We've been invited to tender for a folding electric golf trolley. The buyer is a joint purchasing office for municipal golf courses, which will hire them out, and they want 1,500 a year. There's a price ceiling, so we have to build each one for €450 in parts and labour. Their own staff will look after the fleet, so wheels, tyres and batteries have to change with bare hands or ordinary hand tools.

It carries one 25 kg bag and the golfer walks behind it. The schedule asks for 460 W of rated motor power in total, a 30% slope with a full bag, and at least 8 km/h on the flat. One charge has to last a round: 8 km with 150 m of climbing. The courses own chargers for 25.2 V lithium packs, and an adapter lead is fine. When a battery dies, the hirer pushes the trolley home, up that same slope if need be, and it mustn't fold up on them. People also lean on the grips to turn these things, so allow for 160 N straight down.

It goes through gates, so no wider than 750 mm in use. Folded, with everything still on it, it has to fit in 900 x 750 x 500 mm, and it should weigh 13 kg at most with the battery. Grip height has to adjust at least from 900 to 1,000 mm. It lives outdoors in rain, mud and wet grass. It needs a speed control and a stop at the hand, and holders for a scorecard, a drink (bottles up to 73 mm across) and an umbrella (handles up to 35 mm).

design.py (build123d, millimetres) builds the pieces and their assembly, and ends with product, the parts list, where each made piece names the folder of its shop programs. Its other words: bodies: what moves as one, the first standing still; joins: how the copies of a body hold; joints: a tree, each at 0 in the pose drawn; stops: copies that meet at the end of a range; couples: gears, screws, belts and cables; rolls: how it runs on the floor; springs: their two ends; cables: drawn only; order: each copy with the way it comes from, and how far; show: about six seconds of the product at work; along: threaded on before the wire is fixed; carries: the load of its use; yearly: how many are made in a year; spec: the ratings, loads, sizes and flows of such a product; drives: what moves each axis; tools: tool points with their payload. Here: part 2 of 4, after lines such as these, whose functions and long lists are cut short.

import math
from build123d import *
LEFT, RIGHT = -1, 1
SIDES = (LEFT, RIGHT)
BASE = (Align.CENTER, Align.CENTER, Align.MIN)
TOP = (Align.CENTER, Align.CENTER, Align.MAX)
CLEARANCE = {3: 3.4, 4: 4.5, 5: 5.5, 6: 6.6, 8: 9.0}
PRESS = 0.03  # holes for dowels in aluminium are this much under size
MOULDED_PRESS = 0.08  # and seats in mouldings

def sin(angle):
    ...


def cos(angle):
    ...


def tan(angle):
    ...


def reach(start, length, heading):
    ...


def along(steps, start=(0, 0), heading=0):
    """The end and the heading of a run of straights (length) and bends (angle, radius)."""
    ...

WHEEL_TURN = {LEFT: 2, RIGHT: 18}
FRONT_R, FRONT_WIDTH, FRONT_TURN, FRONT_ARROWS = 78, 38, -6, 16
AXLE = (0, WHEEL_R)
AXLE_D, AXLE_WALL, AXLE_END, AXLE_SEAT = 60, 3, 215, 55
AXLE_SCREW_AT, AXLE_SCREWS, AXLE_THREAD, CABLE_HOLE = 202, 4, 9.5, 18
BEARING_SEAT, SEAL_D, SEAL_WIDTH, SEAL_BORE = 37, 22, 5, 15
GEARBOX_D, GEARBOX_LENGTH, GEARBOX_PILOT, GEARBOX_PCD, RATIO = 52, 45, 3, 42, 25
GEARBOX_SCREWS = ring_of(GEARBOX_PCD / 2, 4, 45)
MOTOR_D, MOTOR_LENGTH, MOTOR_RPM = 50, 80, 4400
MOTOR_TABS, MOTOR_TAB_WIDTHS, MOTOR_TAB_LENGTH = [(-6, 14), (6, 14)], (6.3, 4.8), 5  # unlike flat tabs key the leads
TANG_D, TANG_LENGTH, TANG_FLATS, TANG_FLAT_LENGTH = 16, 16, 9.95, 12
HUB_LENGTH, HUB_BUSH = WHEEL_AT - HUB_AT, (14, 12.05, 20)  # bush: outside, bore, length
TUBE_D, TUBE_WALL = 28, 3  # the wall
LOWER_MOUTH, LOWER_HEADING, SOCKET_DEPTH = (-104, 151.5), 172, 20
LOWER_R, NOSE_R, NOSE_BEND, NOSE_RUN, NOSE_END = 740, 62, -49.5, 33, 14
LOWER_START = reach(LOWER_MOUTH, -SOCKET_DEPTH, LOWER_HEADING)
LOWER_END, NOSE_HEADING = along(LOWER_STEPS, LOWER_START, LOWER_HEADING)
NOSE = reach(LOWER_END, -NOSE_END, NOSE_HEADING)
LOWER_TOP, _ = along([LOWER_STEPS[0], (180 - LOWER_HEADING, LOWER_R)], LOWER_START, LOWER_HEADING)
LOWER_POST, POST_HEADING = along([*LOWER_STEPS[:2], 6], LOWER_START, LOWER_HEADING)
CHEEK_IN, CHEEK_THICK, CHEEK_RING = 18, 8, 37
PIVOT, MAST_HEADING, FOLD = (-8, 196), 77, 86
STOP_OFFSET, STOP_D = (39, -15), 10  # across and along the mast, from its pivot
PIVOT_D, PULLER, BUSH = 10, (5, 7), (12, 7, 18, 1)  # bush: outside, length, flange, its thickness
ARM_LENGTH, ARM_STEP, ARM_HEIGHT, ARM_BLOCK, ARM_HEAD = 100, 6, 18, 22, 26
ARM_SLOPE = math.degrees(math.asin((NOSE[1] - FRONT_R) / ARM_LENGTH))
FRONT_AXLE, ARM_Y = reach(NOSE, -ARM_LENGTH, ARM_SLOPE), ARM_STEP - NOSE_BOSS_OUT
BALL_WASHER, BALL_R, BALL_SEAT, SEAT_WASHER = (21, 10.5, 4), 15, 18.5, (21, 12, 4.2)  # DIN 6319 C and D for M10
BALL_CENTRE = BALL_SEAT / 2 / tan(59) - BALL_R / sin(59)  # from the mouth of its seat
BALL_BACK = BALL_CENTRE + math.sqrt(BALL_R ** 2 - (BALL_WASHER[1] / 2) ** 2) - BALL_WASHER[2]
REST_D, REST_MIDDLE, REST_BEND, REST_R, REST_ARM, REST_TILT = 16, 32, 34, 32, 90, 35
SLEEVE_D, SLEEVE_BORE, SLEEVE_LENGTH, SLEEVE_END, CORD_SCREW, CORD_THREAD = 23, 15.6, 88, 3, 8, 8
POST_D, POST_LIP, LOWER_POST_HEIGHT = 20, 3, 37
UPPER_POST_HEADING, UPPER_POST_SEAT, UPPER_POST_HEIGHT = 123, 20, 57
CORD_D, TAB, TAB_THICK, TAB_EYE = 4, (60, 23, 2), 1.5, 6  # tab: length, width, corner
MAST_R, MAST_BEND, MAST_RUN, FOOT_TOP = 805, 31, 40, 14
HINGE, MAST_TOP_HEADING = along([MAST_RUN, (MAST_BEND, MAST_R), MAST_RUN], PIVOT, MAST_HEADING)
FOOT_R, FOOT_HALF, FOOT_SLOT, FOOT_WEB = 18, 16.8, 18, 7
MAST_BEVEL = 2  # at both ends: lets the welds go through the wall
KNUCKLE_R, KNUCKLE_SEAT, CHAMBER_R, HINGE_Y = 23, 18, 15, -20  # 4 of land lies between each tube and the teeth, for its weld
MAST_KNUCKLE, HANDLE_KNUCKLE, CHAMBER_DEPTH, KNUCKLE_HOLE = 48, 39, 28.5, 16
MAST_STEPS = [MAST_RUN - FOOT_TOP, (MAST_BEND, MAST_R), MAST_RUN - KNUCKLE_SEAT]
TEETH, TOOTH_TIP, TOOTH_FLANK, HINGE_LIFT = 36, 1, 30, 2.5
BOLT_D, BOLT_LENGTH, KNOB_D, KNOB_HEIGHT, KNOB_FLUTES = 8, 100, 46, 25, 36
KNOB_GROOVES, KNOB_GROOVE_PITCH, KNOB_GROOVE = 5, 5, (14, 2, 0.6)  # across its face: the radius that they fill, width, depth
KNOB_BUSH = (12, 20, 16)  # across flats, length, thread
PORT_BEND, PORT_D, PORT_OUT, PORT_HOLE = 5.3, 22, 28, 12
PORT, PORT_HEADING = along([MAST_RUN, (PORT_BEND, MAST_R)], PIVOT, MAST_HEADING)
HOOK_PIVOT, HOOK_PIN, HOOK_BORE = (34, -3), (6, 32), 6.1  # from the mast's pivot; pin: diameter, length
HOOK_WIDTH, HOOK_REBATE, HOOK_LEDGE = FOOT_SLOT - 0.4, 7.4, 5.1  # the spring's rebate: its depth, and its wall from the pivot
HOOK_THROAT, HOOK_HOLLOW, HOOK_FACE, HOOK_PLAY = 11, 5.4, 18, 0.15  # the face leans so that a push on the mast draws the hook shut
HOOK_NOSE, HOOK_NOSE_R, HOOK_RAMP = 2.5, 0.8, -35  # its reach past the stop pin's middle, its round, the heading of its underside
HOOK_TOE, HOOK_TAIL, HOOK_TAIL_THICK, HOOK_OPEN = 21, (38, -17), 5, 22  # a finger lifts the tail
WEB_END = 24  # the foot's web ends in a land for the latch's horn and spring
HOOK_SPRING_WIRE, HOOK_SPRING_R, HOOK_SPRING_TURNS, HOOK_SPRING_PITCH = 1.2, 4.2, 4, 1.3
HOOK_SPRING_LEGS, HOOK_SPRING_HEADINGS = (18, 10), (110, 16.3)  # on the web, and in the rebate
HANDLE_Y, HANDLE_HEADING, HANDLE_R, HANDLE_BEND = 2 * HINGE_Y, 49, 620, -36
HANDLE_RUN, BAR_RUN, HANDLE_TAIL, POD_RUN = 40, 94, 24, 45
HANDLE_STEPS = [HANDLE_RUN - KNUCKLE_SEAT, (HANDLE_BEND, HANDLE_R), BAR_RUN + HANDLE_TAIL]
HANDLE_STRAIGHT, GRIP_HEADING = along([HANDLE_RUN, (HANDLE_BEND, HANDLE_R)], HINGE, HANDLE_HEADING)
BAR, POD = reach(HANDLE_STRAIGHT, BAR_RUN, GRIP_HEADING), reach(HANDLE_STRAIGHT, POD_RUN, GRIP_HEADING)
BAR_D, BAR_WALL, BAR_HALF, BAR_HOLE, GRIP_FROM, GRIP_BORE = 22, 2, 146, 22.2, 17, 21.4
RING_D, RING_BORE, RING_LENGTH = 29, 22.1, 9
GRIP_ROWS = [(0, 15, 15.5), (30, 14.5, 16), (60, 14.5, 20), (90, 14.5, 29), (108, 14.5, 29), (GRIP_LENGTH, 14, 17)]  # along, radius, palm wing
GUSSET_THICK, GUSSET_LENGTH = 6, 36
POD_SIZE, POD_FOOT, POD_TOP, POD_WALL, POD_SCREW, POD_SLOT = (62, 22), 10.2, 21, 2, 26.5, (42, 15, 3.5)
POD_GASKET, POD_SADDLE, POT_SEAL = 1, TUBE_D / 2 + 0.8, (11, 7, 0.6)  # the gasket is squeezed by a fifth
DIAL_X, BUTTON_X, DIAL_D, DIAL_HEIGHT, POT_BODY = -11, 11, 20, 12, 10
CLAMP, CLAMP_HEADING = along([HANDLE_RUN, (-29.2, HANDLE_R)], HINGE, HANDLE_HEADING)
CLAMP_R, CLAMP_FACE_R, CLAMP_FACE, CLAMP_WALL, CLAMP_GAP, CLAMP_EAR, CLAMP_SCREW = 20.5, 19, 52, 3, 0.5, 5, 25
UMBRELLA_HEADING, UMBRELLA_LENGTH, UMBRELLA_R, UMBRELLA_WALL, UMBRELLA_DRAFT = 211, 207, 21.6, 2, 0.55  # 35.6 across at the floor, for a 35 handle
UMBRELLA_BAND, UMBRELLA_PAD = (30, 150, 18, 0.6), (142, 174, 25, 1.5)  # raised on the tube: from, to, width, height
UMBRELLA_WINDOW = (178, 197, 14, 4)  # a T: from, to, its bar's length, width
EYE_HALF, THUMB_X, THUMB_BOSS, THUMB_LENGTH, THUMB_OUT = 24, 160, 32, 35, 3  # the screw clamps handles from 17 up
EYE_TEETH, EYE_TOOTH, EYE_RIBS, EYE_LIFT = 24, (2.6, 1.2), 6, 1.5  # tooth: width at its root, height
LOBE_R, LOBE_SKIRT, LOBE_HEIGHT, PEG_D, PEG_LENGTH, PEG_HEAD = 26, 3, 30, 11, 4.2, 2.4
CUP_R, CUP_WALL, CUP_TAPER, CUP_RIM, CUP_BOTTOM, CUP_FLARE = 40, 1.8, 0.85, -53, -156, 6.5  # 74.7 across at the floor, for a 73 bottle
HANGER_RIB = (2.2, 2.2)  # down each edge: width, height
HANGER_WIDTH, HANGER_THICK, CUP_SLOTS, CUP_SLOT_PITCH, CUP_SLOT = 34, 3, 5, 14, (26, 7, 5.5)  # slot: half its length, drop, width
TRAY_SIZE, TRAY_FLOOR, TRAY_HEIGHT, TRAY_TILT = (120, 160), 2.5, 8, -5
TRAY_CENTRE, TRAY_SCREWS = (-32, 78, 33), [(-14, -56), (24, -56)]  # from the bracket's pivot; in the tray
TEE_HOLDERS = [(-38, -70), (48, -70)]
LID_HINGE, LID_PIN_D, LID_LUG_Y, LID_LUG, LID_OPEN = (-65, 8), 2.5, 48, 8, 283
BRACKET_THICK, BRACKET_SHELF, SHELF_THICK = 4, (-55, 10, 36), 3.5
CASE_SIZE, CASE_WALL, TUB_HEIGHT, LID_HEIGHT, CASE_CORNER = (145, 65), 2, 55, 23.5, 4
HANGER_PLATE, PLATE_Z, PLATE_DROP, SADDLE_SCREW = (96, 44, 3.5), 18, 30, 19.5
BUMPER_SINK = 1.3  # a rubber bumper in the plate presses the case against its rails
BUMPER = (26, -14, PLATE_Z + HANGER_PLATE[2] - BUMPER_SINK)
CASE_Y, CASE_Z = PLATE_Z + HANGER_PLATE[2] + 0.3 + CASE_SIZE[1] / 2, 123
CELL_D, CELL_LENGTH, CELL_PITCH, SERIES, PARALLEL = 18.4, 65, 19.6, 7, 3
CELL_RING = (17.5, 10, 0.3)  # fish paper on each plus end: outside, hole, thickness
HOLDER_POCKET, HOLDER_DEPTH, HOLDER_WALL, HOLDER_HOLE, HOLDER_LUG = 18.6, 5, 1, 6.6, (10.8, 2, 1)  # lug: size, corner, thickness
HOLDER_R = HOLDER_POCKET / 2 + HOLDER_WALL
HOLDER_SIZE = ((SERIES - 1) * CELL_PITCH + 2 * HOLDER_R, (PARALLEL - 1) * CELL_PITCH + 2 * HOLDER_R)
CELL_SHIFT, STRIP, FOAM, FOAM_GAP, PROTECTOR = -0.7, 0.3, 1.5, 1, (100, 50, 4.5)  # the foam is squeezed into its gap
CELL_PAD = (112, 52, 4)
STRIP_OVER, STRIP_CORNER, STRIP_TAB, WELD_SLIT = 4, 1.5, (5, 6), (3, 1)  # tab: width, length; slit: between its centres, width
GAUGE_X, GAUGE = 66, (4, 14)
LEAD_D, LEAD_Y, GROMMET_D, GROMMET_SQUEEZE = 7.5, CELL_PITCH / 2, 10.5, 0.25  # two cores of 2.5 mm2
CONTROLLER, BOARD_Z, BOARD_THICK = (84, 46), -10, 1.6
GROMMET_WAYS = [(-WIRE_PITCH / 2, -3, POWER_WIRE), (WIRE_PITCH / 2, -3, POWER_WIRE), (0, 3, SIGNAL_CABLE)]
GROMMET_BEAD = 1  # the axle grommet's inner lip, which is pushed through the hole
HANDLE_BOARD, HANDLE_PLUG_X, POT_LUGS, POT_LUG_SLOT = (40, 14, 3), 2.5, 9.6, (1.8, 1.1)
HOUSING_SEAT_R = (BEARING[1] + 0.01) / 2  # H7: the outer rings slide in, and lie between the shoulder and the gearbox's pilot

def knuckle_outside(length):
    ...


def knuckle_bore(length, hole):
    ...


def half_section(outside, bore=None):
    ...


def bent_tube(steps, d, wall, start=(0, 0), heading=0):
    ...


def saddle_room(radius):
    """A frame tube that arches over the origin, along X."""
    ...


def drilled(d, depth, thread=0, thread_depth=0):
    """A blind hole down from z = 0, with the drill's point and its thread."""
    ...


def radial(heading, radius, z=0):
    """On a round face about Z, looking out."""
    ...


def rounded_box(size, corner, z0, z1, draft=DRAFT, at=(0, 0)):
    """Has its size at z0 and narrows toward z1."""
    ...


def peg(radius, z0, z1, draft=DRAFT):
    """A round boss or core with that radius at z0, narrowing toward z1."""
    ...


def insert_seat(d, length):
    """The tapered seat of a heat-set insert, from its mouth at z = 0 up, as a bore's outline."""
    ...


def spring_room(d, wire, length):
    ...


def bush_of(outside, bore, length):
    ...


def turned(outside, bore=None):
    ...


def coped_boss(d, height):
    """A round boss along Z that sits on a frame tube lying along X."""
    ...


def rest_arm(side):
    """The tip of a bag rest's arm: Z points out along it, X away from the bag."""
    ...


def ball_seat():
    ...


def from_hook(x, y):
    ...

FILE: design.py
def hook_outline():
    """About its pivot. Shut, its toe lies under the foot's web; open, its horn meets the web's land."""
    face = reach(from_hook(*STOP_OFFSET), STOP_D / 2 + HOOK_PLAY, HOOK_FACE - 90)
    back = reach(face, HOOK_THROAT / 2, HOOK_FACE)
    roof = reach(back, HOOK_THROAT, HOOK_FACE + 90)
    nose = reach(face, -HOOK_NOSE - HOOK_NOSE_R / tan((HOOK_FACE - HOOK_RAMP) / 2), HOOK_FACE)
    land, web = from_hook(WEB_END, FOOT_TOP - FOOT_WEB)
    horn_root, horn_tip = (reach(reach((0, 0), land, -HOOK_OPEN), web + rise, 90 - HOOK_OPEN) for rise in (-8, 1.5))
    corners = [  # each with its radius
        (reach(roof, -14.5, HOOK_FACE), 4), (roof, HOOK_HOLLOW), (back, HOOK_HOLLOW), (nose, HOOK_NOSE_R), (reach(nose, 11, HOOK_RAMP), 5),
        ((19, -13.5), HOOK_HOLLOW), *[(reach(HOOK_TAIL, side * HOOK_TAIL_THICK / 2, 70), 2) for side in SIDES], ((19, -8), 8), ((15, -2), 5),
        ((-1, 7.5), HOOK_HOLLOW), (reach(horn_tip, 3.5, -HOOK_OPEN), 1.5), (horn_tip, 0.5), (horn_root, HOOK_HOLLOW),
        ((4 - HOOK_TOE, web), 2), ((-HOOK_TOE, web), 0.8), ((-HOOK_TOE, web - 2), 1)]
    with BuildSketch() as outline:
        Polygon(*[corner for corner, _ in corners], align=None)
        for corner, radius in corners:
            fillet(outline.vertices().sort_by_distance(corner)[0], radius)
    return outline.sketch


def make_mast_latch():
    with BuildPart() as latch:
        extrude(hook_outline(), HOOK_WIDTH / 2, both=True)
        with Locations(Rot(0, 0, HOOK_FACE) * Pos(0, -HOOK_LEDGE, -HOOK_WIDTH / 2)):
            Box(2 * HOOK_TOE, 2 * HOOK_TOE, HOOK_REBATE, align=(Align.CENTER, Align.MIN, Align.MIN), mode=Mode.SUBTRACT)
        Hole(HOOK_BORE / 2)
    return latch.part


HOOK_SPRING_WRAP = 360 * HOOK_SPRING_TURNS + HOOK_SPRING_HEADINGS[1] - HOOK_SPRING_HEADINGS[0] + 180
HOOK_SPRING_RISE = HOOK_SPRING_PITCH * HOOK_SPRING_WRAP / 360
HOOK_SPRING_ROOTS = [(*reach((0, 0), HOOK_SPRING_R, heading - side * 90), z) for heading, side, z in zip(HOOK_SPRING_HEADINGS, SIDES, (0, HOOK_SPRING_RISE))]
HOOK_SPRING_TIPS = [(*reach(root, leg, heading), root[2]) for root, leg, heading in zip(HOOK_SPRING_ROOTS, HOOK_SPRING_LEGS, HOOK_SPRING_HEADINGS)]


def make_mast_latch_spring():
    """A torsion spring on the latch's pin; lifting the latch winds it tighter."""
    with BuildPart() as spring:
        with Locations((0, 0, -HOOK_SPRING_WIRE / 2 - 0.05)):
            add(bush_of(2 * HOOK_SPRING_R + HOOK_SPRING_WIRE + 0.1, 2 * HOOK_SPRING_R - HOOK_SPRING_WIRE - 0.1, HOOK_SPRING_RISE + HOOK_SPRING_WIRE + 0.1))
        for root, leg, heading in zip(HOOK_SPRING_ROOTS, HOOK_SPRING_LEGS, HOOK_SPRING_HEADINGS):
            with BuildSketch(Plane(root, z_dir=(cos(heading), sin(heading), 0))):
                Circle(HOOK_SPRING_WIRE / 2)
            extrude(amount=leg)
    return spring.part


MAST_PORT, _ = along([MAST_STEPS[0], (PORT_BEND, MAST_R)])


def make_mast_tube():
    ends = (0, 0), along(MAST_STEPS)[0]
    with BuildPart() as tube:
        add(bent_tube(MAST_STEPS, TUBE_D, TUBE_WALL))
        chamfer([edge for edge in tube.edges().filter_by(GeomType.CIRCLE) if abs(edge.radius - TUBE_D / 2) < 0.01 and min(math.dist(tuple(edge.arc_center)[:2], end) for end in ends) < 0.01], MAST_BEVEL)
        with Locations((*MAST_PORT, -TUBE_D / 2)):
            Hole(PORT_HOLE / 2, 6)
    return tube.part


PORT_THREAD, PORT_THREAD_DEPTH = (16, 1), 10


def make_port_boss():
    with BuildPart() as boss:
        add(coped_boss(PORT_D, PORT_OUT))
        d, pitch = PORT_THREAD
        with Locations((0, 0, PORT_OUT)):
            add(drilled(d - pitch, PORT_OUT, d, PORT_THREAD_DEPTH), mode=Mode.SUBTRACT)
    return boss.part


def tooth_root(radius):
    """Depth of a face tooth's gap under the pitch plane."""
    return radius * tan(90 / TEETH) / tan(TOOTH_FLANK)


def knuckle(length, hole, first_gap):
    """Half of the handle hinge: face teeth at z = 0, a seat for its tube on +X, a chamber for spring and cable."""
    with BuildPart() as gap:
        for radius in (CHAMBER_R - 1, KNUCKLE_R + 1):
            with BuildSketch(Plane.YZ.offset(radius)):
                half = (tooth_root(radius) + TOOTH_TIP + 0.02) * tan(TOOTH_FLANK)
                Polygon((0, -tooth_root(radius)), (half, TOOTH_TIP + 0.02), (-half, TOOTH_TIP + 0.02), align=None)
        loft()
    with BuildPart() as half:
        revolve(half_section(knuckle_outside(length), knuckle_bore(length, hole)), Axis.Z)
        with PolarLocations(0, TEETH, first_gap):
            add(gap.part, mode=Mode.SUBTRACT)
        with Locations(radial(0, KNUCKLE_SEAT, HINGE_Y)):
            Cylinder(TUBE_D / 2 + 0.1, 10, align=BASE, mode=Mode.SUBTRACT)
            Hole(KNUCKLE_HOLE / 2, 8)
    return half.part


MAST_KNUCKLE_TURN = MAST_TOP_HEADING - 180
HANDLE_FIRST_GAP = (HANDLE_HEADING - MAST_KNUCKLE_TURN - 180 / TEETH) % (360 / TEETH)
MAST_KNUCKLE_HOLE, BOLT_SQUARE = BOLT_D + 0.1, 8.6


def make_mast_knuckle():
    with BuildPart() as half:
        add(knuckle(MAST_KNUCKLE, MAST_KNUCKLE_HOLE, 0))
        with Locations(radial(UPPER_POST_HEADING - MAST_KNUCKLE_TURN, UPPER_POST_SEAT, HINGE_Y)):
            Cylinder(POST_D / 2 + 0.1, 10, align=BASE, mode=Mode.SUBTRACT)
    return half.part


def make_handle_knuckle():
    with BuildPart() as half:
        add(knuckle(HANDLE_KNUCKLE, BOLT_SQUARE, HANDLE_FIRST_GAP))
        Box(BOLT_SQUARE, BOLT_SQUARE, 2 * HANDLE_KNUCKLE, mode=Mode.SUBTRACT)  # for the neck of a DIN 603 M8 bolt
    return half.part


HINGE_SPRING = (12, 1.2, 2 * CHAMBER_DEPTH)


def make_hinge_spring():
    return spring_room(*HINGE_SPRING)


def make_hinge_knob():
    r, top = KNOB_D / 2, KNOB_HEIGHT
    with BuildPart() as knob:
        revolve(half_section([(r, 0), (r - 0.3, top - 5), (r - 2, top - 2), (r - 6, top - 1), (r - 7, top)], [(r - 3, 0), (r - 3.3, top - 7), (r - 6, top - 4), (0, top - 4), (0, top)]), Axis.Z)
        add(peg(10.3, top - 3, 0))
        with PolarLocations(13.5, 6):
            add(rounded_box((14, 2.4), 0.8, top - 3.5, 3))
        with PolarLocations(r + 0.3, KNOB_FLUTES):
            add(peg(1.5, top, -1, 1), mode=Mode.SUBTRACT)
        within, width, depth = KNOB_GROOVE
        with BuildSketch(Plane.XY.offset(top)):
            for y in [(k - (KNOB_GROOVES - 1) / 2) * KNOB_GROOVE_PITCH for k in range(KNOB_GROOVES)]:
                with Locations((0, y)):
                    SlotOverall(2 * math.sqrt(within ** 2 - y ** 2), width)
        extrude(amount=-depth, mode=Mode.SUBTRACT)
        add(make_knob_bush(), mode=Mode.SUBTRACT)
        Cylinder(BOLT_D / 2 + 1, KNOB_BUSH[1], align=BASE, mode=Mode.SUBTRACT)
    return knob.part


# ---- Handle
def handle_station(run):
    """A place on the handle's straight end, in the tube's own coordinates."""
    return along([*HANDLE_STEPS[:2], run])[0]


def make_handle_tube():
    with BuildPart() as tube:
        add(bent_tube(HANDLE_STEPS, TUBE_D, TUBE_WALL))
        with Locations(handle_station(BAR_RUN)):
            Hole(BAR_HOLE / 2)
        with Locations(*[(*handle_station(POD_RUN + side * POD_SCREW), -TUBE_D / 2) for side in SIDES]):
            Hole(1.5, TUBE_WALL + 2)
        with BuildSketch():
            with Locations(handle_station(POD_RUN)):
                RectangleRounded(*POD_SLOT, rotation=HANDLE_BEND)
        extrude(amount=-TUBE_D, mode=Mode.SUBTRACT)
    return tube.part


def make_gusset():
    with BuildPart() as gusset:
        with BuildSketch():
            Polygon((0, -TUBE_D / 2), reach((0, 0), KNUCKLE_R + 1.5, -78), (GUSSET_LENGTH, -TUBE_D / 2 - 1.5), (GUSSET_LENGTH, -TUBE_D / 2), align=None)
            Circle(KNUCKLE_R + 0.05, mode=Mode.SUBTRACT)
        extrude(amount=GUSSET_THICK)
    return gusset.part


def make_crossbar():
    with BuildPart() as bar:
        Cylinder(BAR_D / 2, 2 * BAR_HALF)
        Hole(BAR_D / 2 - BAR_WALL)
    return bar.part


def make_grip():
    with BuildPart() as grip:
        for z, radius, wing in GRIP_ROWS:
            with BuildSketch(Plane.XY.offset(z)):
                with BuildLine():
                    ThreePointArc((0, radius), (-radius, 0), (0, -radius))
                    Spline((0, -radius), (wing * 0.65, -radius * (0.98 - wing / 80)), (wing, 0), (wing * 0.65, radius * (0.98 - wing / 80)), (0, radius), tangents=((1, 0), (-1, 0)))
                make_face()
        loft()
        Hole(GRIP_BORE / 2)
    return grip.part


def make_grip_ring():
    with BuildPart() as ring:
        add(bush_of(RING_D, RING_BORE, RING_LENGTH))
        with Locations(radial(0, RING_D / 2, RING_LENGTH / 2)):
            Hole(1.5, 6)
    return ring.part


def pod_room():
    with BuildPart() as room:
        add(rounded_box([size - 2 * POD_WALL for size in POD_SIZE], POD_SIZE[1] / 2 - POD_WALL - 1, POD_FOOT - 1, POD_TOP - POD_WALL, 1.5))
        for side in SIDES:  # screw bosses
            add(rounded_box((14, 6.6), 3.2, POD_TOP, POD_FOOT - 2, 1, (side * (POD_SCREW + 3.7), 0)), mode=Mode.SUBTRACT)
    return room.part


def make_pod():
    length, width = POD_SIZE
    with BuildPart() as pod:
        add(rounded_box((length, width), width / 2 - 1, POD_FOOT, POD_TOP, 1.5))
        fillet(pod.edges().group_by(Axis.Z)[-1], 1.2)
        add(pod_room(), mode=Mode.SUBTRACT)
        Cylinder(POD_SADDLE, 2 * length, rotation=(0, 90, 0), mode=Mode.SUBTRACT)
        for x, d in ((-POD_SCREW, CLEARANCE[3]), (POD_SCREW, CLEARANCE[3]), (DIAL_X, 7.2), (BUTTON_X, 12.2)):
            with Locations((x, 0)):
                add(peg(d / 2 + 0.06, POD_TOP, POD_FOOT, 0.55), mode=Mode.SUBTRACT)
    return pod.part


def make_pod_gasket():
    """Lies round the window in the handle tube, which runs along X; its holes grip the pod's screws."""
    with BuildPart() as gasket:
        with BuildSketch():
            RectangleRounded(*POD_SIZE, POD_SIZE[1] / 2 - 1)
            RectangleRounded(*POD_SLOT, mode=Mode.SUBTRACT)
            with Locations(*[(side * POD_SCREW, 0) for side in SIDES]):
                Circle(1.4, mode=Mode.SUBTRACT)
        extrude(amount=TUBE_D)
        with Locations(radial(0, -POD_SIZE[0])):
            add(bush_of(TUBE_D + 2 * POD_GASKET, TUBE_D, 2 * POD_SIZE[0]), mode=Mode.INTERSECT)
    return gasket.part


def make_dial():
    r = DIAL_D / 2
    with BuildPart() as dial:
        revolve(half_section([(r, 0), (r - 0.5, DIAL_HEIGHT - 1.5), (r - 2, DIAL_HEIGHT), (r - 4, DIAL_HEIGHT), (r - 5, DIAL_HEIGHT - 0.6)], [(r - 2, 0), (r - 2.4, DIAL_HEIGHT - 2.6), (0, DIAL_HEIGHT - 2.6), (0, DIAL_HEIGHT - 0.6)]), Axis.Z)
        add(peg(5, DIAL_HEIGHT - 2, 3.5))
        with PolarLocations(r + 0.2, 18):
            add(peg(1.3, DIAL_HEIGHT, -1, 3), mode=Mode.SUBTRACT)
        extrude(flatted_shaft(0.18), DIAL_HEIGHT - 2.6, mode=Mode.SUBTRACT)
    return dial.part


def flatted_shaft(under=0):
    """The 6 mm D shaft of a potentiometer."""
    with BuildSketch() as shaft:
        Circle((6 - under) / 2)
        with Locations((3, 0)):
            Rectangle(3, 8, mode=Mode.SUBTRACT)
    return shaft.sketch

def make_handle_board():
    with BuildPart() as board:
        with BuildSketch():
            RectangleRounded(*HANDLE_BOARD)
            with Locations(*[(DIAL_X, side * POT_LUGS / 2) for side in SIDES]):
                SlotOverall(*POT_LUG_SLOT, mode=Mode.SUBTRACT)
        extrude(amount=BOARD_THICK)
    return board.part


# ---- Accessories
def eye_tooth(inner, outer, deeper=0):
    """A face tooth of the umbrella holder, from z = 0 down; the clamp's grooves are deeper, so that the flanks bear."""
    width, height = EYE_TOOTH
    with BuildPart() as tooth:
        with BuildSketch(Plane.YZ.offset(inner)):
            Trapezoid(width, height + deeper, 90 - TOOTH_FLANK, rotation=180, align=(Align.CENTER, Align.MIN))
        extrude(amount=outer - inner)
    return tooth.part


def make_clamp_half():
    with BuildPart() as half:
        revolve(half_section([(CLAMP_R, CLAMP_GAP), (CLAMP_FACE_R, CLAMP_FACE)]), Axis.Z)
        add(rounded_box((20, 2 * CLAMP_SCREW + 11), 9, CLAMP_GAP, CLAMP_EAR, 2))
        add(peg(CLAMP_R - CLAMP_WALL, 0, CLAMP_FACE - 4, 1.8), mode=Mode.SUBTRACT)
        add(peg(8.3, CLAMP_FACE - 3, CLAMP_FACE - 7))
        with BuildSketch(Plane.XY.offset(CLAMP_FACE - 4)):  # holds the head of an ISO 4017 M6 bolt
            RegularPolygon(4.96, 6, major_radius=False)
        extrude(amount=-4, mode=Mode.SUBTRACT)
        add(saddle_room(HANDLE_R), mode=Mode.SUBTRACT)
        with Locations((0, 0, CLAMP_FACE)), PolarLocations(0, EYE_TEETH):
            add(eye_tooth(CLAMP_FACE_R - 3.2, CLAMP_R, 0.2), mode=Mode.SUBTRACT)
        Hole(3.1)
        with Locations(*[(0, side * CLAMP_SCREW) for side in SIDES]):
            Hole(CLEARANCE[4] / 2)
    return half.part


def umbrella_room():
    """The bore, along X."""
    with BuildPart() as room:
        with Locations(radial(0, 0)):
            add(peg(UMBRELLA_R - UMBRELLA_WALL, UMBRELLA_LENGTH, CLAMP_FACE_R - 7, UMBRELLA_DRAFT))
        Cylinder(CLAMP_FACE_R, 2 * EYE_HALF, mode=Mode.SUBTRACT)
    return room.part


def umbrella_radius(x):
    return UMBRELLA_R - (UMBRELLA_LENGTH - x) * tan(UMBRELLA_DRAFT)


def umbrella_relief(start, end, width, height):
    """An oblong that follows the tube's wall, on the thumb screw's side."""
    with BuildPart() as relief:
        with Locations(radial(0, 0) * Rot(0, 0, 90)):
            add(turned([(umbrella_radius(x) + height, x) for x in (0, UMBRELLA_LENGTH)]))
        add(rounded_box((end - start, width), 0.45 * width, 10, THUMB_BOSS, 2, ((start + end) / 2, 0)), mode=Mode.INTERSECT)
    return relief.part


def make_umbrella_tube():
    eye, neck, lip = CLAMP_FACE_R, 26, UMBRELLA_LENGTH - 4
    start, end, bar, width = UMBRELLA_WINDOW
    with BuildPart() as pocket:  # one of those that core the eye, between its ribs
        with BuildSketch(Plane.XY.offset(EYE_HALF)) as sector:
            Circle(eye - 2.6)
            Circle(6.2, mode=Mode.SUBTRACT)
            apex = (1 / sin(180 / EYE_RIBS), 0)
            Polygon(apex, reach(apex, 2 * eye, -180 / EYE_RIBS), reach(apex, 2 * eye, 180 / EYE_RIBS), align=None, mode=Mode.INTERSECT)
            fillet(sector.vertices(), 1)
        extrude(amount=1.5 - EYE_HALF, taper=0.6)
    with BuildPart() as tube:
        with Locations(radial(0, 0) * Rot(0, 0, 90)):
            add(turned([(eye - 0.6, 2), (umbrella_radius(neck), 10), (umbrella_radius(neck), neck), (umbrella_radius(lip), lip), (UMBRELLA_R + 1.2, UMBRELLA_LENGTH - 2), (UMBRELLA_R + 1, UMBRELLA_LENGTH)]))
        revolve(half_section([(eye, -EYE_HALF), (eye + 0.4, 0), (eye, EYE_HALF)]), Axis.Z)
        add([umbrella_relief(*UMBRELLA_BAND), umbrella_relief(*UMBRELLA_PAD)])
        with Locations((THUMB_X, 0)):
            add(peg(6.6, 8, THUMB_BOSS))
        add(umbrella_room(), mode=Mode.SUBTRACT)
        with BuildSketch(Plane.XY.offset(UMBRELLA_R)) as window:
            with Locations((end, 0)):
                Rectangle(end - start, width, align=(Align.MAX, Align.CENTER))
                Rectangle(width, bar, align=(Align.MAX, Align.CENTER))
            fillet(window.vertices(), 1)
        extrude(amount=-UMBRELLA_R / 3, taper=1, mode=Mode.SUBTRACT)
        with PolarLocations(0, EYE_RIBS):
            add([pocket.part, mirror(pocket.part, Plane.XY, mode=Mode.PRIVATE)], mode=Mode.SUBTRACT)
        with Locations((0, 0, -EYE_HALF)), PolarLocations(0, EYE_TEETH, CLAMP_HEADING - UMBRELLA_HEADING):
            add(eye_tooth(eye - 2.5, eye - 0.1))
        for side in SIDES:
            add(peg(3.45, side * EYE_HALF, 0, 0.6), mode=Mode.SUBTRACT)
        with Locations(Pos(THUMB_X, 0, THUMB_BOSS) * Rot(180, 0, 0)):
            add(turned([*insert_seat(6, 10), (3.3, 10), (3.2, 18)]), mode=Mode.SUBTRACT)
    return tube.part


def three_lobes(radius, z0, z1, draft=1):
    with BuildPart() as lobes:
        for z, size in ((z0, radius), (z1, radius - abs(z1 - z0) * tan(draft))):
            with BuildSketch(Plane.XY.offset(z)) as outline:
                with BuildLine():
                    for heading in (0, 120, 240):
                        RadiusArc(reach((0, 0), size * 1.1, heading), reach((0, 0), size * 1.1, heading + 120), -2.6 * size)
                make_face()
                fillet(outline.vertices(), size * 0.26)
        loft(ruled=True)
    return lobes.part


def make_umbrella_knob():
    top = LOBE_HEIGHT + PEG_LENGTH
    with BuildPart() as knob:
        add(three_lobes(LOBE_R, LOBE_SKIRT, LOBE_HEIGHT, 1.5))
        fillet(knob.edges().group_by(Axis.Z)[-1], 2)
        add(three_lobes(LOBE_R - 3.8, 2, LOBE_HEIGHT - 3, 1.5), mode=Mode.SUBTRACT)
        add(peg(6.8, LOBE_HEIGHT - 2, 0))
        revolve(half_section([(PEG_D / 2, LOBE_HEIGHT), (PEG_D / 2, top), (9, top + 0.2), (8.5, top + PEG_HEAD)]), Axis.Z)  # the cup hangs on this peg
        revolve(half_section([*insert_seat(6, 10), (3.3, 10), (2.9, top)]), Axis.Z, mode=Mode.SUBTRACT)
    return knob.part


HANGER_OUT = CUP_R + HANGER_THICK - 1
HANGER_IN = HANGER_OUT - HANGER_THICK


def make_cup():
    """Hangs from the origin on a peg along Y; its hanger is on +Y."""
    outside = [(CUP_R - CUP_TAPER - 2.2, CUP_BOTTOM), (CUP_R - CUP_TAPER, CUP_BOTTOM + 2.6), (CUP_R, CUP_RIM - 12.5), (CUP_R + 1.8, CUP_RIM - 6.3), (CUP_R + CUP_FLARE, CUP_RIM - 1.5), (CUP_R + CUP_FLARE, CUP_RIM - 0.5)]
    with BuildPart() as cup:
        revolve(half_section(outside, [(0, CUP_BOTTOM), (0, CUP_RIM)]), Axis.Z)
        with BuildSketch(Plane.XZ.offset(-HANGER_OUT)) as hanger:
            Polygon((-12, CUP_BOTTOM + 35), (12, CUP_BOTTOM + 35), (HANGER_WIDTH / 2, CUP_RIM - 12), (HANGER_WIDTH / 2, 15), (-HANGER_WIDTH / 2, 15), (-HANGER_WIDTH / 2, CUP_RIM - 12), align=None)
            fillet(hanger.vertices().group_by(Axis.Y)[-1], 15)
        extrude(amount=7, taper=-1.5)
        with Locations((0, HANGER_OUT, 0)):
            Box(4 * CUP_R, 20, -3 * CUP_BOTTOM, align=(Align.CENTER, Align.MIN, Align.CENTER), mode=Mode.SUBTRACT)
        add(cup_core(), mode=Mode.SUBTRACT)
        with BuildSketch(Plane.XZ):  # keyhole
            with Locations((0, -10)):
                SlotCenterToCenter(20, PEG_D + 0.6, rotation=90)
            with Locations((0, -22)):
                Circle(10)
        extrude(amount=-2 * CUP_R, mode=Mode.SUBTRACT)
        with Locations(*[Pos(0, 0, CUP_RIM - 28 - k * CUP_SLOT_PITCH) * Rot(0, 0, turn) for k in range(CUP_SLOTS) for turn in (0, 180)]):
            add(cup_slot(), mode=Mode.SUBTRACT)
    return cup.part


def cup_slot():
    """A chevron through the wall on +X."""
    half, drop, width = CUP_SLOT
    with BuildPart() as slot:
        with BuildSketch(Plane.YZ.offset(CUP_R + 1)) as chevron:
            Polygon((0, width), (-half, width - drop), (-half, -drop), (0, 0), (half, -drop), (half, width - drop), align=None)
            fillet(chevron.vertices(), 1.8)
        extrude(amount=-CUP_R / 2, taper=1)
    return slot.part


def cup_core():
    """The room in the cup and in front of its hanger."""
    r, floor = CUP_R - CUP_WALL, CUP_BOTTOM + CUP_WALL
    with BuildPart() as core:
        revolve(half_section([(r - CUP_TAPER - 0.8, floor), (r - CUP_TAPER, floor + 1), (r, CUP_RIM - 12), (r + 2, CUP_RIM - 5), (r + CUP_FLARE - 1, CUP_RIM), (CUP_R + CUP_FLARE, 60)]), Axis.Z)
        with BuildSketch(Plane.YZ):
            Polygon((HANGER_IN - 0.9, CUP_RIM - 12), (2 * CUP_R, CUP_RIM - 12), (2 * CUP_R, 61), (HANGER_IN + 0.4, 61), align=None)
        extrude(amount=2 * CUP_R, both=True, mode=Mode.SUBTRACT)
        width, height = HANGER_RIB
        for side in SIDES:
            for z, more in ((CUP_RIM - 12, 0.9), (12, 0)):
                with BuildSketch(Plane((side * HANGER_WIDTH / 2, HANGER_IN, z))):
                    Rectangle(2 * (width + more), 2 * (height + more))
            loft(mode=Mode.SUBTRACT)
    return core.part


def bracket_outline():
    start, end, _ = BRACKET_SHELF
    with BuildSketch() as outline:
        Polygon((0, 0), (CLAMP_FACE_R, 0), (end, TRAY_CENTRE[2]), (start, TRAY_CENTRE[2]), (start, TRAY_CENTRE[2] - 6), (-24, 17), (-CLAMP_FACE_R, 0), align=None)
        Circle(CLAMP_FACE_R)
    return outline.sketch


def make_tray_bracket():
    """Z points to its clamp; the shelf stands out on the other side."""
    start, end, width = BRACKET_SHELF
    shelf = TRAY_CENTRE[2]
    with BuildPart() as bracket:
        extrude(bracket_outline(), -BRACKET_THICK, dir=(0, 0, 1))
        with BuildSketch(Plane.XY.offset(-BRACKET_THICK)):
            Polygon((start, shelf - SHELF_THICK), (end, shelf - SHELF_THICK), (end, shelf), (start, shelf), align=None)
        with BuildSketch(Plane.XY.offset(-width)):
            Polygon((start + 2, shelf - 3), (end - 2, shelf - 3), (end - 2, shelf), (start + 2, shelf), align=None)
        loft()
        Hole(CLEARANCE[6] / 2)
        with Locations(*[Pos(TRAY_CENTRE[0] + x, 0, -TRAY_CENTRE[1] - y) * radial(90, shelf) for x, y in TRAY_SCREWS]):
            Hole(CLEARANCE[4] / 2, 5)
    return bracket.part


def lid_lug(y, z0, z1):
    """A hinge lug on the front edge, between those heights."""
    with BuildPart() as lug:
        with BuildSketch(Plane.XZ.offset(-y)):
            with Locations(LID_HINGE):
                Circle(3)
            with Locations((LID_HINGE[0], z0)):
                Rectangle(6.5, z1 - z0, align=Align.MIN)
        extrude(amount=LID_LUG / 2, both=True)
    return lug.part


def tray_room():
    return rounded_box([size - 2 * TRAY_FLOOR for size in TRAY_SIZE], 5.5, TRAY_HEIGHT, TRAY_FLOOR, 1.5)


def tee_room():
    return peg(2.4, TRAY_FLOOR + 1, -15, 0.6)


def make_tray():
    with BuildPart() as tray:
        add(rounded_box(TRAY_SIZE, 8, TRAY_HEIGHT, 0, 1.5))
        for side in SIDES:
            add(lid_lug(side * (LID_LUG_Y + LID_LUG + 0.3), LID_HINGE[1] - 3, TRAY_HEIGHT))
        add(tray_room(), mode=Mode.SUBTRACT)
        with Locations(*TEE_HOLDERS):
            add(peg(4, 1, -14, 1))
            add(tee_room(), mode=Mode.SUBTRACT)
        with Locations(*TRAY_SCREWS):
            Hole(CLEARANCE[4] / 2)
        with Locations(Pos(LID_HINGE[0], 0, LID_HINGE[1]) * radial(90, 0)):
            Hole((LID_PIN_D - MOULDED_PRESS) / 2)
    return tray.part


def make_tray_lid():
    with BuildPart() as lid:
        add(rounded_box(TRAY_SIZE, 8, TRAY_HEIGHT, TRAY_HEIGHT + 3, 3))
        for side in SIDES:
            add(lid_lug(side * LID_LUG_Y, TRAY_HEIGHT, TRAY_HEIGHT + 3))
        add(rounded_box([size - 2 * TRAY_FLOOR for size in TRAY_SIZE], 5.5, TRAY_HEIGHT, TRAY_HEIGHT + 1, 3), mode=Mode.SUBTRACT)
        add(rounded_box((3, 30), 1.2, TRAY_HEIGHT + 2, TRAY_HEIGHT + 11, 2, (TRAY_SIZE[0] / 2 - 6, 0)))  # finger tab
        with Locations(Pos(LID_HINGE[0], 0, LID_HINGE[1]) * radial(90, 0)):
            Hole((LID_PIN_D + 0.3) / 2)
    return lid.part


# ---- Battery
def make_battery_bracket():
    length, height, thick = HANGER_PLATE
    with BuildPart() as bracket:
        add(rounded_box((length, height), 4, PLATE_Z + thick, PLATE_Z, 1, (0, height / 2 - PLATE_DROP)))
        add(rounded_box((26, 2 * SADDLE_SCREW + 12), 10, PLATE_Z + thick, CLAMP_GAP, 1))
        add(bracket_room(), mode=Mode.SUBTRACT)
        add(saddle_room(LOWER_R), mode=Mode.SUBTRACT)
        with Locations(*[(0, side * SADDLE_SCREW) for side in SIDES]):
            Hole((5 - 0.2) / 2)
        with Locations(BUMPER):
            add(peg(5.3, BUMPER_SINK, 0, 2), mode=Mode.SUBTRACT)
    return bracket.part


def bracket_room():
    """Cores the saddle from the battery's side."""
    with BuildPart() as room:
        add(rounded_box((20, 2 * SADDLE_SCREW + 6), 7, PLATE_Z + HANGER_PLATE[2], 6.5, 1))
        Cylinder(TUBE_D / 2 + 3, 40, rotation=(0, 90, 0), mode=Mode.SUBTRACT)
    return room.part


def make_bracket_cap():
    with BuildPart() as cap:
        for z, less in ((CLAMP_GAP, 0), (TUBE_D / 2 + 5, 0.5)):
            with BuildSketch(Plane.XY.offset(z)):
                Ellipse(13.5 - less, SADDLE_SCREW + 7 - less)
        loft()
        with BuildSketch(Plane.YZ):
            Circle(TUBE_D / 2 + 3.5)
            Rectangle(4 * SADDLE_SCREW, 2 * CLAMP_EAR)
        extrude(amount=20, both=True, mode=Mode.INTERSECT)
        add(saddle_room(LOWER_R), mode=Mode.SUBTRACT)
        with Locations(*[(0, side * SADDLE_SCREW, CLAMP_EAR) for side in SIDES]):
            add(peg(4.2, 15, 0, 1), mode=Mode.SUBTRACT)
            Hole(CLEARANCE[4] / 2)
    return cap.part


LEDGE_Z = LOWER_TOP[1] + HANGER_PLATE[1] - PLATE_DROP - CASE_Z
CASE_INSIDE = [size - 2 * CASE_WALL for size in CASE_SIZE]
LEAD_HOLE = Pos(0, LEAD_Y) * radial(0, CASE_SIZE[0] / 2, TUB_HEIGHT)  # behind the groove between two cells


def rail(side):
    """A hook down the tub's side that takes one edge of the bracket's plate, with the ledge that rests on it."""
    edge, wall = HANGER_PLATE[0] / 2 + 0.3, -CASE_SIZE[1] / 2
    front = wall - HANGER_PLATE[2] - 0.6
    with BuildPart() as hook:
        for z, less in ((LEDGE_Z, 0), (LEDGE_Z - 34, 0.35)):
            with BuildSketch(Plane.XY.offset(z)):
                corners = [(edge + less, wall + 1.5), (edge + less, front - less), (edge - 5 + less, front - less), (edge - 5 + less, front - 2.2 + less), (edge + 2.4 - less, front - 2.2 + less), (edge + 2.4 - less, wall + 1.5)]
                Polygon(*[(side * x, y) for x, y in corners[::side]], align=None)
        loft()
        with Locations((side * (edge + 2.4 + 15) / 2, front - 2.2, LEDGE_Z)):
            Box(edge + 2.4 - 15, wall + 1.5 - front + 2.2, TUB_HEIGHT - LEDGE_Z, align=(Align.CENTER, Align.MIN, Align.MIN))
    return hook.part


def make_battery_tub():
    rib = CELL_SHIFT + HOLDER_SIZE[0] / 2 + 0.15
    with BuildPart() as tub:
        add(rounded_box(CASE_SIZE, CASE_CORNER, TUB_HEIGHT, 0, 0.55))
        fillet(tub.edges().group_by(Axis.Z)[0], 2)
        add([rail(side) for side in SIDES])
        add(rounded_box(CASE_INSIDE, CASE_CORNER - CASE_WALL, TUB_HEIGHT, CASE_WALL, 0.55), mode=Mode.SUBTRACT)
        for side in SIDES:  # locate the lower cell holder
            add(rounded_box((CASE_SIZE[0] / 2 - 1 - rib, 1.8), 0.7, 1, 15, 0.55, ((CASE_SIZE[0] / 2 - 1 + rib) / 2, side * CELL_PITCH)))
        add(rounded_box([size + CASE_WALL for size in CASE_INSIDE], CASE_CORNER - 1, TUB_HEIGHT, TUB_HEIGHT - 1.5, 1), mode=Mode.SUBTRACT)  # step for the lid's tongue
        with Locations(LEAD_HOLE):
            Hole(GROMMET_D / 2, 3)
    return tub.part


def make_battery_lid():
    with BuildPart() as lid:
        add(rounded_box(CASE_SIZE, CASE_CORNER, 0, LID_HEIGHT, 0.55))
        fillet(lid.edges().group_by(Axis.Z)[-1], 2)
        add(rounded_box([size + CASE_WALL - 0.1 for size in CASE_INSIDE], CASE_CORNER - 1, 0, -1.5, 1))
        add(rounded_box(CASE_INSIDE, CASE_CORNER - CASE_WALL, -1.5, LID_HEIGHT - CASE_WALL, 0.55), mode=Mode.SUBTRACT)
        with Locations((GAUGE_X, 0, LID_HEIGHT)):
            Box(*GAUGE, 3 * CASE_WALL, mode=Mode.SUBTRACT)
        with Locations(Pos(0, 0, -TUB_HEIGHT) * LEAD_HOLE):
            Hole(GROMMET_D / 2, 3)
        with Locations((CASE_SIZE[0] / 2, LEAD_Y, 0)):
            Box(6, GROMMET_D, 2, align=TOP, mode=Mode.SUBTRACT)
    return lid.part


def make_cell_pad():
    with BuildPart() as pad:
        with BuildSketch():
            RectangleRounded(*CELL_PAD)
        extrude(amount=FOAM)
    return pad.part


def cell_grid(columns, rows=PARALLEL):
    return [((column - (columns - 1) / 2) * CELL_PITCH, (row - (rows - 1) / 2) * CELL_PITCH) for column in range(columns) for row in range(rows)]


def make_cell_holder():
    """Keeps the cells apart. Their ends lie on its lugs, at z = 0; the strips lie between the lugs, and wires in the notches round its edge."""
    size, corner, thick = HOLDER_LUG
    between = [(x, y) for x, y in cell_grid(SERIES + 1, PARALLEL + 1) if abs(x) < HOLDER_SIZE[0] / 2 - HOLDER_R or abs(y) < HOLDER_SIZE[1] / 2 - HOLDER_R]
    with BuildPart() as holder:
        add(rounded_box(HOLDER_SIZE, HOLDER_R, 0, HOLDER_DEPTH, 0.55))
        with Locations(*cell_grid(SERIES)):
            add(peg(HOLDER_POCKET / 2 + HOLDER_DEPTH * tan(0.55), HOLDER_DEPTH, 0, 0.55), mode=Mode.SUBTRACT)
        with BuildSketch():
            with Locations(*cell_grid(SERIES - 1, PARALLEL - 1)):
                RectangleRounded(size, size, corner)
        extrude(amount=-thick)
        with Locations(*between):
            add(peg(HOLDER_HOLE / 2, HOLDER_DEPTH, -thick, 0.55), mode=Mode.SUBTRACT)
    return holder.part


def strip_corners(columns):
    """With a tab for its wire: at the end of a link, or at the side of a pole."""
    x, y, half, length = (columns - 1) * CELL_PITCH / 2 + STRIP_OVER, (PARALLEL - 1) * CELL_PITCH / 2 + STRIP_OVER, STRIP_TAB[0] / 2, STRIP_TAB[1]
    if columns > 1:
        return [(-x, -y), (x, -y), (x, y), (half, y), (half, y + length), (-half, y + length), (-half, y), (-x, y)]
    return [(-x, -y), (x, -y), (x, -LEAD_Y - half), (x + length, -LEAD_Y - half), (x + length, half - LEAD_Y), (x, half - LEAD_Y), (x, y), (-x, y)]


STRIP_WINDOW = (CELL_PITCH - 2 * STRIP_OVER, CELL_PITCH - 2 * STRIP_OVER, STRIP_CORNER)


def busbar(columns):
    """A slit over each cell leads the spot welder's current through the can; the windows clear the holder's lugs."""
    with BuildPart() as strip:
        with BuildSketch() as flat:
            Polygon(*strip_corners(columns), align=None)
            fillet(flat.vertices(), STRIP_CORNER)
            with Locations(*cell_grid(columns)):
                SlotCenterToCenter(*WELD_SLIT, mode=Mode.SUBTRACT)
            for window in cell_grid(columns - 1, PARALLEL - 1):
                with Locations(window):
                    RectangleRounded(*STRIP_WINDOW, mode=Mode.SUBTRACT)
        extrude(amount=STRIP)
    return strip.part


def make_link_strip():
    return busbar(2)


def make_end_strip():
    return busbar(1)


# ---- Bought parts, to their catalogue sizes
KEY = {3: 2.5, 4: 3, 5: 4, 6: 5, 8: 6}


def screw(d, length, head, key, socket_depth):
    with BuildPart() as bolt:
        revolve(half_section([(d * 0.39, -length), (d / 2, d * 0.12 - length), (d / 2, 0), *head]), Axis.Z)
        with BuildSketch(Plane.XY.offset(head[-1][1])):
            RegularPolygon(key / 2, 6, major_radius=False)
        extrude(amount=-socket_depth, mode=Mode.SUBTRACT)
    return bolt.part


def make_cap_screw(d, length):
    r = {4: 7, 5: 8.5, 8: 13}[d] / 2
    return screw(d, length, [(r, 0), (r, 0.9 * d), (r * 0.9, d)], KEY[d], 0.55 * d)


def make_button_screw(d, length):
    r, height = {3: 5.7, 4: 7.6, 6: 10.5}[d] / 2, 0.55 * d
    return screw(d, length, [(r, 0), (r, 0.15 * height), (0.9 * r, 0.4 * height), (0.7 * r, 0.75 * height), (0.48 * r, height)], {3: 2, 4: 2.5, 6: 4}[d], 0.6 * height)


def make_countersunk_screw():
    with BuildPart() as bolt:
        revolve(half_section([(1.2, -8), (1.5, -7.7), (1.5, -1.86), (3.36, 0)]), Axis.Z)
        with BuildSketch():
            RegularPolygon(1, 6, major_radius=False)
        extrude(amount=-1.3, mode=Mode.SUBTRACT)
    return bolt.part


def make_set_screw(d, length):
    with BuildPart() as bolt:
        revolve(half_section([(d * 0.39, -length), (d / 2, d * 0.12 - length), (d / 2, 0)]), Axis.Z)
        with BuildSketch():
            RegularPolygon(d / 4, 6, major_radius=False)
        extrude(amount=-d * 0.55, mode=Mode.SUBTRACT)
    return bolt.part


def hexagon(flats, height, hole=0):
    with BuildPart() as nut:
        with BuildSketch():
            RegularPolygon(flats / 2, 6, major_radius=False)
            if hole:
                Circle(hole / 2, mode=Mode.SUBTRACT)
        extrude(amount=height)
    return nut.part


def make_hex_bolt(length):
    with BuildPart() as bolt:
        add(hexagon(10, 4))
        revolve(half_section([(2.4, -length), (3, 0.6 - length), (3, 0)]), Axis.Z)
    return bolt.part


def make_dome_nut():
    with BuildPart() as nut:
        add(hexagon(16, 8))
        Cylinder(7.6, 12.4, align=BASE)
        with Locations((0, 0, 12.4)):
            Sphere(7.6)
        Cylinder(5, 12, align=BASE, mode=Mode.SUBTRACT)
    return nut.part


def make_lock_nut():
    with BuildPart() as nut:
        add(hexagon(7, 3.2, 4))
        add(turned([(3.3, 3.2), (3.3, 4.5), (2.8, 5)], [(2, 3.2), (2, 5)]))
    return nut.part


def make_ball_washer():
    """Lies in a seat whose mouth is at z = 0."""
    with BuildPart() as washer:
        with Locations((0, 0, BALL_BACK)):
            add(bush_of(*BALL_WASHER))
        with Locations((0, 0, BALL_CENTRE)):
            Sphere(BALL_R, mode=Mode.INTERSECT)
    return washer.part


def make_seat_washer():
    with BuildPart() as washer:
        add(bush_of(*SEAT_WASHER))
        add(ball_seat(), mode=Mode.SUBTRACT)
    return washer.part


def make_knob_bush():
    """A closed hexagon bush; the plastic grips its waist."""
    flats, length, depth = KNOB_BUSH
    with BuildPart() as bush:
        add(hexagon(flats, length))
        with Locations((0, 0, length / 2 - 2)):
            add(bush_of(2 * flats, flats - 1, 4), mode=Mode.SUBTRACT)
        Cylinder(BOLT_D / 2, depth, align=BASE, mode=Mode.SUBTRACT)
    return bush.part


def make_cord_hook():
    """Its eye is on the origin."""
    with BuildPart() as hook:
        with BuildSketch():
            Circle(CORD_D / 2 + 3)
            with Locations((9, 0)):
                Rectangle(18, 4)
            with Locations((18, 5)):
                with BuildSketch(mode=Mode.PRIVATE) as bow:
                    Circle(7)
                    Circle(3, mode=Mode.SUBTRACT)
                    split(bisect_by=Plane.YZ)
                add(bow.sketch)
            with Locations((15, 10)):
                SlotOverall(10, 4)
            Circle(CORD_D / 2, mode=Mode.SUBTRACT)
        extrude(amount=2, both=True)
    return hook.part


def make_dowel(d, length):
    return turned([(0.4 * d, 0), (d / 2, d / 10), (d / 2, length - d / 10), (0.4 * d, length)])


def make_insert(d, length):
    with BuildPart() as insert:
        Cylinder((d + 1) / 2, length, align=TOP)
        Hole(d / 2)
    return insert.part


def make_coach_bolt():
    with BuildPart() as bolt:
        revolve(half_section([(3.4, -BOLT_LENGTH), (BOLT_D / 2, 0.6 - BOLT_LENGTH), (BOLT_D / 2, 0), (9.5, 0), (9.3, 1), (7.5, 2.7), (4.5, 4), (1.5, 4.5)]), Axis.Z)
        Box(BOLT_SQUARE + PRESS, BOLT_SQUARE + PRESS, 5, align=TOP)
    return bolt.part


def make_o_ring(bore):
    with BuildPart() as ring:
        Torus(bore / 2 + 1, 1)
    return ring.part


def make_lip_seal():
    lip = SEAL_BORE / 2
    return turned([(SEAL_D / 2, 0), (SEAL_D / 2, SEAL_WIDTH)], [(10, 0), (10, 3.6), (lip + 1.3, 3.6), (lip + 1.3, 0.8), (lip - 0.15, 1.4), (lip + 0.6, SEAL_WIDTH)])


def make_hub_bush():
    outside, bore, length = HUB_BUSH
    return turned([(outside / 2 - 0.4, 0), (outside / 2, 0.8), (outside / 2, length - 0.8), (outside / 2 - 0.4, length)], [(bore / 2, 0), (bore / 2, length)])


def make_pivot_bush():
    outside, length, flange, thick = BUSH
    return turned([(outside / 2, thick - length), (outside / 2, 0), (flange / 2, 0), (flange / 2, thick)], [(PIVOT_D / 2 + 0.02, thick - length), (PIVOT_D / 2 + 0.02, thick)])


def make_gearbox_case():
    with BuildPart() as case:
        r = GEARBOX_D / 2
        revolve(half_section([(r, -GEARBOX_LENGTH), (r, -0.5), (r - 0.5, 0), (HOUSING_SEAT_R - 0.03, 0), (HOUSING_SEAT_R - 0.03, GEARBOX_PILOT)],
                             [(6, -GEARBOX_LENGTH), (6, 2.5 - GEARBOX_LENGTH), (22.5, 2.5 - GEARBOX_LENGTH), (22.5, -14), (11.05, -14), (11.05, GEARBOX_PILOT)]), Axis.Z)
        with Locations(*GEARBOX_SCREWS):
            Hole(2.5, 13)
    return case.part


def make_gearbox_carrier():
    socket = TANG_LENGTH - GEARBOX_PILOT + 0.5
    with BuildPart() as carrier:
        revolve(half_section([(22, 3 - GEARBOX_LENGTH), (22, -14.1), (11, -14.1), (11, -1.2)], [(5, 3 - GEARBOX_LENGTH), (5, -30), (0, -30), (0, -1.2)]), Axis.Z)
        with BuildSketch():
            Circle(TANG_D / 2 + 0.05)
            Rectangle(2 * TANG_D, TANG_FLATS + 0.05, mode=Mode.INTERSECT)
        extrude(amount=-socket, mode=Mode.SUBTRACT)
    return carrier.part


def make_motor_stator():
    with BuildPart() as stator:
        r = MOTOR_D / 2
        revolve(half_section([(r - 2, -MOTOR_LENGTH), (r, 2 - MOTOR_LENGTH), (r, 0)],
                             [(3.03, -MOTOR_LENGTH), (3.03, 6 - MOTOR_LENGTH), (r - 2, 6 - MOTOR_LENGTH), (r - 2, -62), (18, -62), (18, -12), (r - 2, -12), (r - 2, -6), (3.03, -6), (3.03, 0)]), Axis.Z)
        for (x, y), width in zip(MOTOR_TABS, MOTOR_TAB_WIDTHS):
            with Locations((x, y, -MOTOR_LENGTH)):
                Box(width, 0.8, MOTOR_TAB_LENGTH, align=TOP)
    return stator.part


def make_motor_rotor():
    """Commutator, armature, shaft and sun pinion."""
    return turned([(3, 1 - MOTOR_LENGTH), (3, 6.1 - MOTOR_LENGTH), (9, 6.1 - MOTOR_LENGTH), (9, -64), (15, -64), (17.5, -60), (17.5, -14), (15, -9), (5, -9), (5, -6.1), (3, -6.1), (3, 3), (4.8, 3), (4.8, 14)])


def make_cell():
    shoulder = CELL_LENGTH - CELL_RING[2]
    return turned([(8.8, 0), (CELL_D / 2, 0.5), (CELL_D / 2, shoulder - 0.5), (8.8, shoulder), (4.5, shoulder), (4.5, CELL_LENGTH)])


def slab(length, width, height):
    with BuildPart() as block:
        Box(length, width, height, align=BASE)
    return block.part


def make_gauge():
    with BuildPart() as gauge:
        Box(*GAUGE, CASE_WALL, align=BASE)
        Box(GAUGE[0] + 2, GAUGE[1] + 3, 2, align=TOP)
    return gauge.part


def make_grommet():
    """Moulded onto the lead. Tub and lid squeeze its neck, and its flanges take a pull."""
    neck, flange, bore = GROMMET_D / 2 + GROMMET_SQUEEZE, GROMMET_D / 2 + 1.5, LEAD_D / 2 - 0.1
    return turned([(flange, -CASE_WALL - 1.5), (flange, -CASE_WALL), (neck, -CASE_WALL), (neck, 0), (flange, 0), (flange, 1.5), (neck, 2), (LEAD_D / 2 + 1, 20)], [(bore, -CASE_WALL - 1.5), (bore, 20)])


def make_axle_grommet():
    """Lies in the wall of the axle tube, which runs along X through the origin."""
    with BuildPart() as grommet:
        with BuildSketch(Plane.YZ):
            Circle(AXLE_D / 2 + 1)
            Circle(AXLE_D / 2 - AXLE_WALL - 1, mode=Mode.SUBTRACT)
        extrude(amount=CABLE_HOLE, both=True)
        Cylinder(CABLE_HOLE / 2 + 1.5, AXLE_D, align=BASE, mode=Mode.INTERSECT)
        for x, y, d in GROMMET_WAYS:
            with Locations((x, y, AXLE_D / 2)):
                Hole(d / 2)
        with BuildPart(mode=Mode.SUBTRACT):
            with Locations(radial(0, -CABLE_HOLE)):
                add(bush_of(AXLE_D, AXLE_D - 2 * AXLE_WALL, 2 * CABLE_HOLE))
            Hole(CABLE_HOLE / 2)
        with BuildPart(mode=Mode.SUBTRACT):
            with Locations(radial(0, -CABLE_HOLE)):
                Cylinder(AXLE_D / 2 - AXLE_WALL, 2 * CABLE_HOLE, align=BASE)
            Hole(CABLE_HOLE / 2 + GROMMET_BEAD)
    return grommet.part


def make_power_socket():
    return turned([(PORT_THREAD[0] / 2, -8), (PORT_THREAD[0] / 2, 0), (10, 0), (10, 2), (8, 2), (8, 9)], [(0, -8), (0, 2), (6, 2), (6, 9)])


def make_power_plug():
    return turned([(5.95, 0), (5.95, 7), (8, 7), (8, 10), (9, 10), (9, 22), (6, 27), (5, 38)], [(0, 0), (0, 28), (LEAD_D / 2, 28), (LEAD_D / 2, 38)])


def make_plug_ring():
    return turned([(9.8, 0), (9.8, 8.9)], [(8, 0), (8, 8.9)])


def make_potentiometer():
    with BuildPart() as pot:
        Box(9.5, 11, POT_BODY, align=TOP)
        Cylinder(3.5, 5, align=BASE)
        with Locations((0, 0, -3)):
            Cylinder(3.03, 9, align=BASE, mode=Mode.SUBTRACT)
    return pot.part


def make_pot_shaft():
    with BuildPart() as shaft:
        with Locations((0, 0, -3)):
            Cylinder(3, 8.5, align=BASE)
        extrude(flatted_shaft(), POD_WALL + 0.5 + DIAL_HEIGHT - 2.6)
    return shaft.part


def make_stop_button():
    return turned([(6, -POT_BODY - POD_WALL), (6, 0), (8, 0), (7.2, 1.5), (5, 1.5), (5, 2.6), (3, 3)])


def make_bar_plug():
    return turned([(8.5, -10), (BAR_D / 2 - BAR_WALL + 0.045, -9), (BAR_D / 2 - BAR_WALL + 0.045, 0), (13.5, 0), (13.5, 4.5), (12, 6), (10.5, 6), (10, 5.5)], [(7, -10), (7, 2), (0, 2), (0, 5.5)])


def make_thumb_screw():
    with BuildPart() as thumb:
        add(three_lobes(13, 5, 14))
        revolve(half_section([(2.4, -THUMB_LENGTH), (3, 0.6 - THUMB_LENGTH), (3, 0), (6, 0), (6, 6)]), Axis.Z)
    return thumb.part


def make_tray_knob():
    with BuildPart() as knob:
        Cylinder(7, 8, align=BASE)
        with Locations((0, 0, 8)):
            Cylinder(16, 14, align=BASE)
        with Locations((0, 0, 11)), PolarLocations(20, 3, 30):
            Cylinder(13, 11, align=BASE, mode=Mode.SUBTRACT)
        Cylinder(3, 14, align=BASE, mode=Mode.SUBTRACT)
    return knob.part


# ---- Places
def facing(side, point, y=0, turn=0):
    """Z points to that side of the trolley; X lies at the angle turn in the side view."""
    return Plane((point[0], y, point[1]), x_dir=(cos(turn), 0, sin(turn)), z_dir=(0, side, 0)).location


def pointing(point, y, heading):
    """Z lies at that heading in the side view; Y points across the trolley."""
    return Plane((point[0], y, point[1]), x_dir=(sin(heading), 0, -cos(heading)), z_dir=(cos(heading), 0, sin(heading))).location

def on_axle(side, out):
    """Y points up."""
    return facing(side, AXLE, side * out, 90 + 90 * side)


def on_shaft(side, out):
    return facing(side, AXLE, side * out, WHEEL_TURN[side])


def on_front_axle(side, y):
    return facing(side, FRONT_AXLE, y, FRONT_TURN)


def world(place, *point):
    return tuple((place * Pos(*point)).position)


def way(place, *direction):
    return tuple(Vector(world(place, *direction)) - place.position)


def up(z):
    return Pos(0, 0, z)


OVER = Rot(180, 0, 0)
CHEEK_OUT = CHEEK_IN + CHEEK_THICK
lower_place = facing(LEFT, LOWER_START, 0, LOWER_HEADING)
nose_place = facing(LEFT, NOSE, 0, NOSE_HEADING - 180)
arm_place = facing(LEFT, FRONT_AXLE, ARM_Y, ARM_SLOPE)
seat_place = arm_place * up(ARM_HEIGHT + SEAT_WASHER[2]) * OVER
lower_post_place = pointing(LOWER_POST, 0, POST_HEADING - 90)
upper_post_place = pointing(reach(HINGE, UPPER_POST_SEAT, UPPER_POST_HEADING), 0, UPPER_POST_HEADING)
rest_places = [Plane(world(post, 0, 0, height), x_dir=(0, 1, 0), z_dir=(cos(heading + REST_TILT - 90), 0, sin(heading + REST_TILT - 90))).location
               for post, height, heading in ((lower_post_place, LOWER_POST_HEIGHT, POST_HEADING - 90), (upper_post_place, UPPER_POST_HEIGHT - UPPER_POST_SEAT, UPPER_POST_HEADING))]
sleeve_places = [rest * rest_arm(side) for rest in rest_places for side in SIDES]
TAB_OUT = SLEEVE_D / 2 + 6.5
CORD_ENDS = [(34, 0), (52, 0), (56, 12), (56, 70)]  # pull tabs on the left, hooks on the right: how far from the arm's tip, and round it
end_places = [place * Rot(0, 0, turn) * Pos(TAB_OUT, 0, -back) for place, (back, turn) in zip(sleeve_places, CORD_ENDS)]
foot_place = facing(LEFT, PIVOT, 0, MAST_HEADING - 90)
hook_place = foot_place * Pos(*HOOK_PIVOT)
hook_spring_place = hook_place * up((HOOK_REBATE - HOOK_WIDTH - HOOK_SPRING_RISE) / 2)
mast_knuckle_place = facing(LEFT, HINGE, HINGE_Y, MAST_KNUCKLE_TURN)
handle_knuckle_place = facing(RIGHT, HINGE, HINGE_Y, HANDLE_HEADING)
knob_place = facing(RIGHT, HINGE, HINGE_Y + MAST_KNUCKLE + 1.6)
port_place = facing(RIGHT, PORT, 0, PORT_HEADING)
pod_place = facing(RIGHT, POD, HANDLE_Y, GRIP_HEADING)
pot_place = pod_place * Pos(DIAL_X, 0, POD_TOP - POD_WALL)
handle_board_place = pod_place * up(POD_TOP - POD_WALL - POT_BODY - BOARD_THICK)
clamp_places = [facing(LEFT, CLAMP, HANDLE_Y, CLAMP_HEADING), facing(RIGHT, CLAMP, HANDLE_Y, CLAMP_HEADING + 180)]
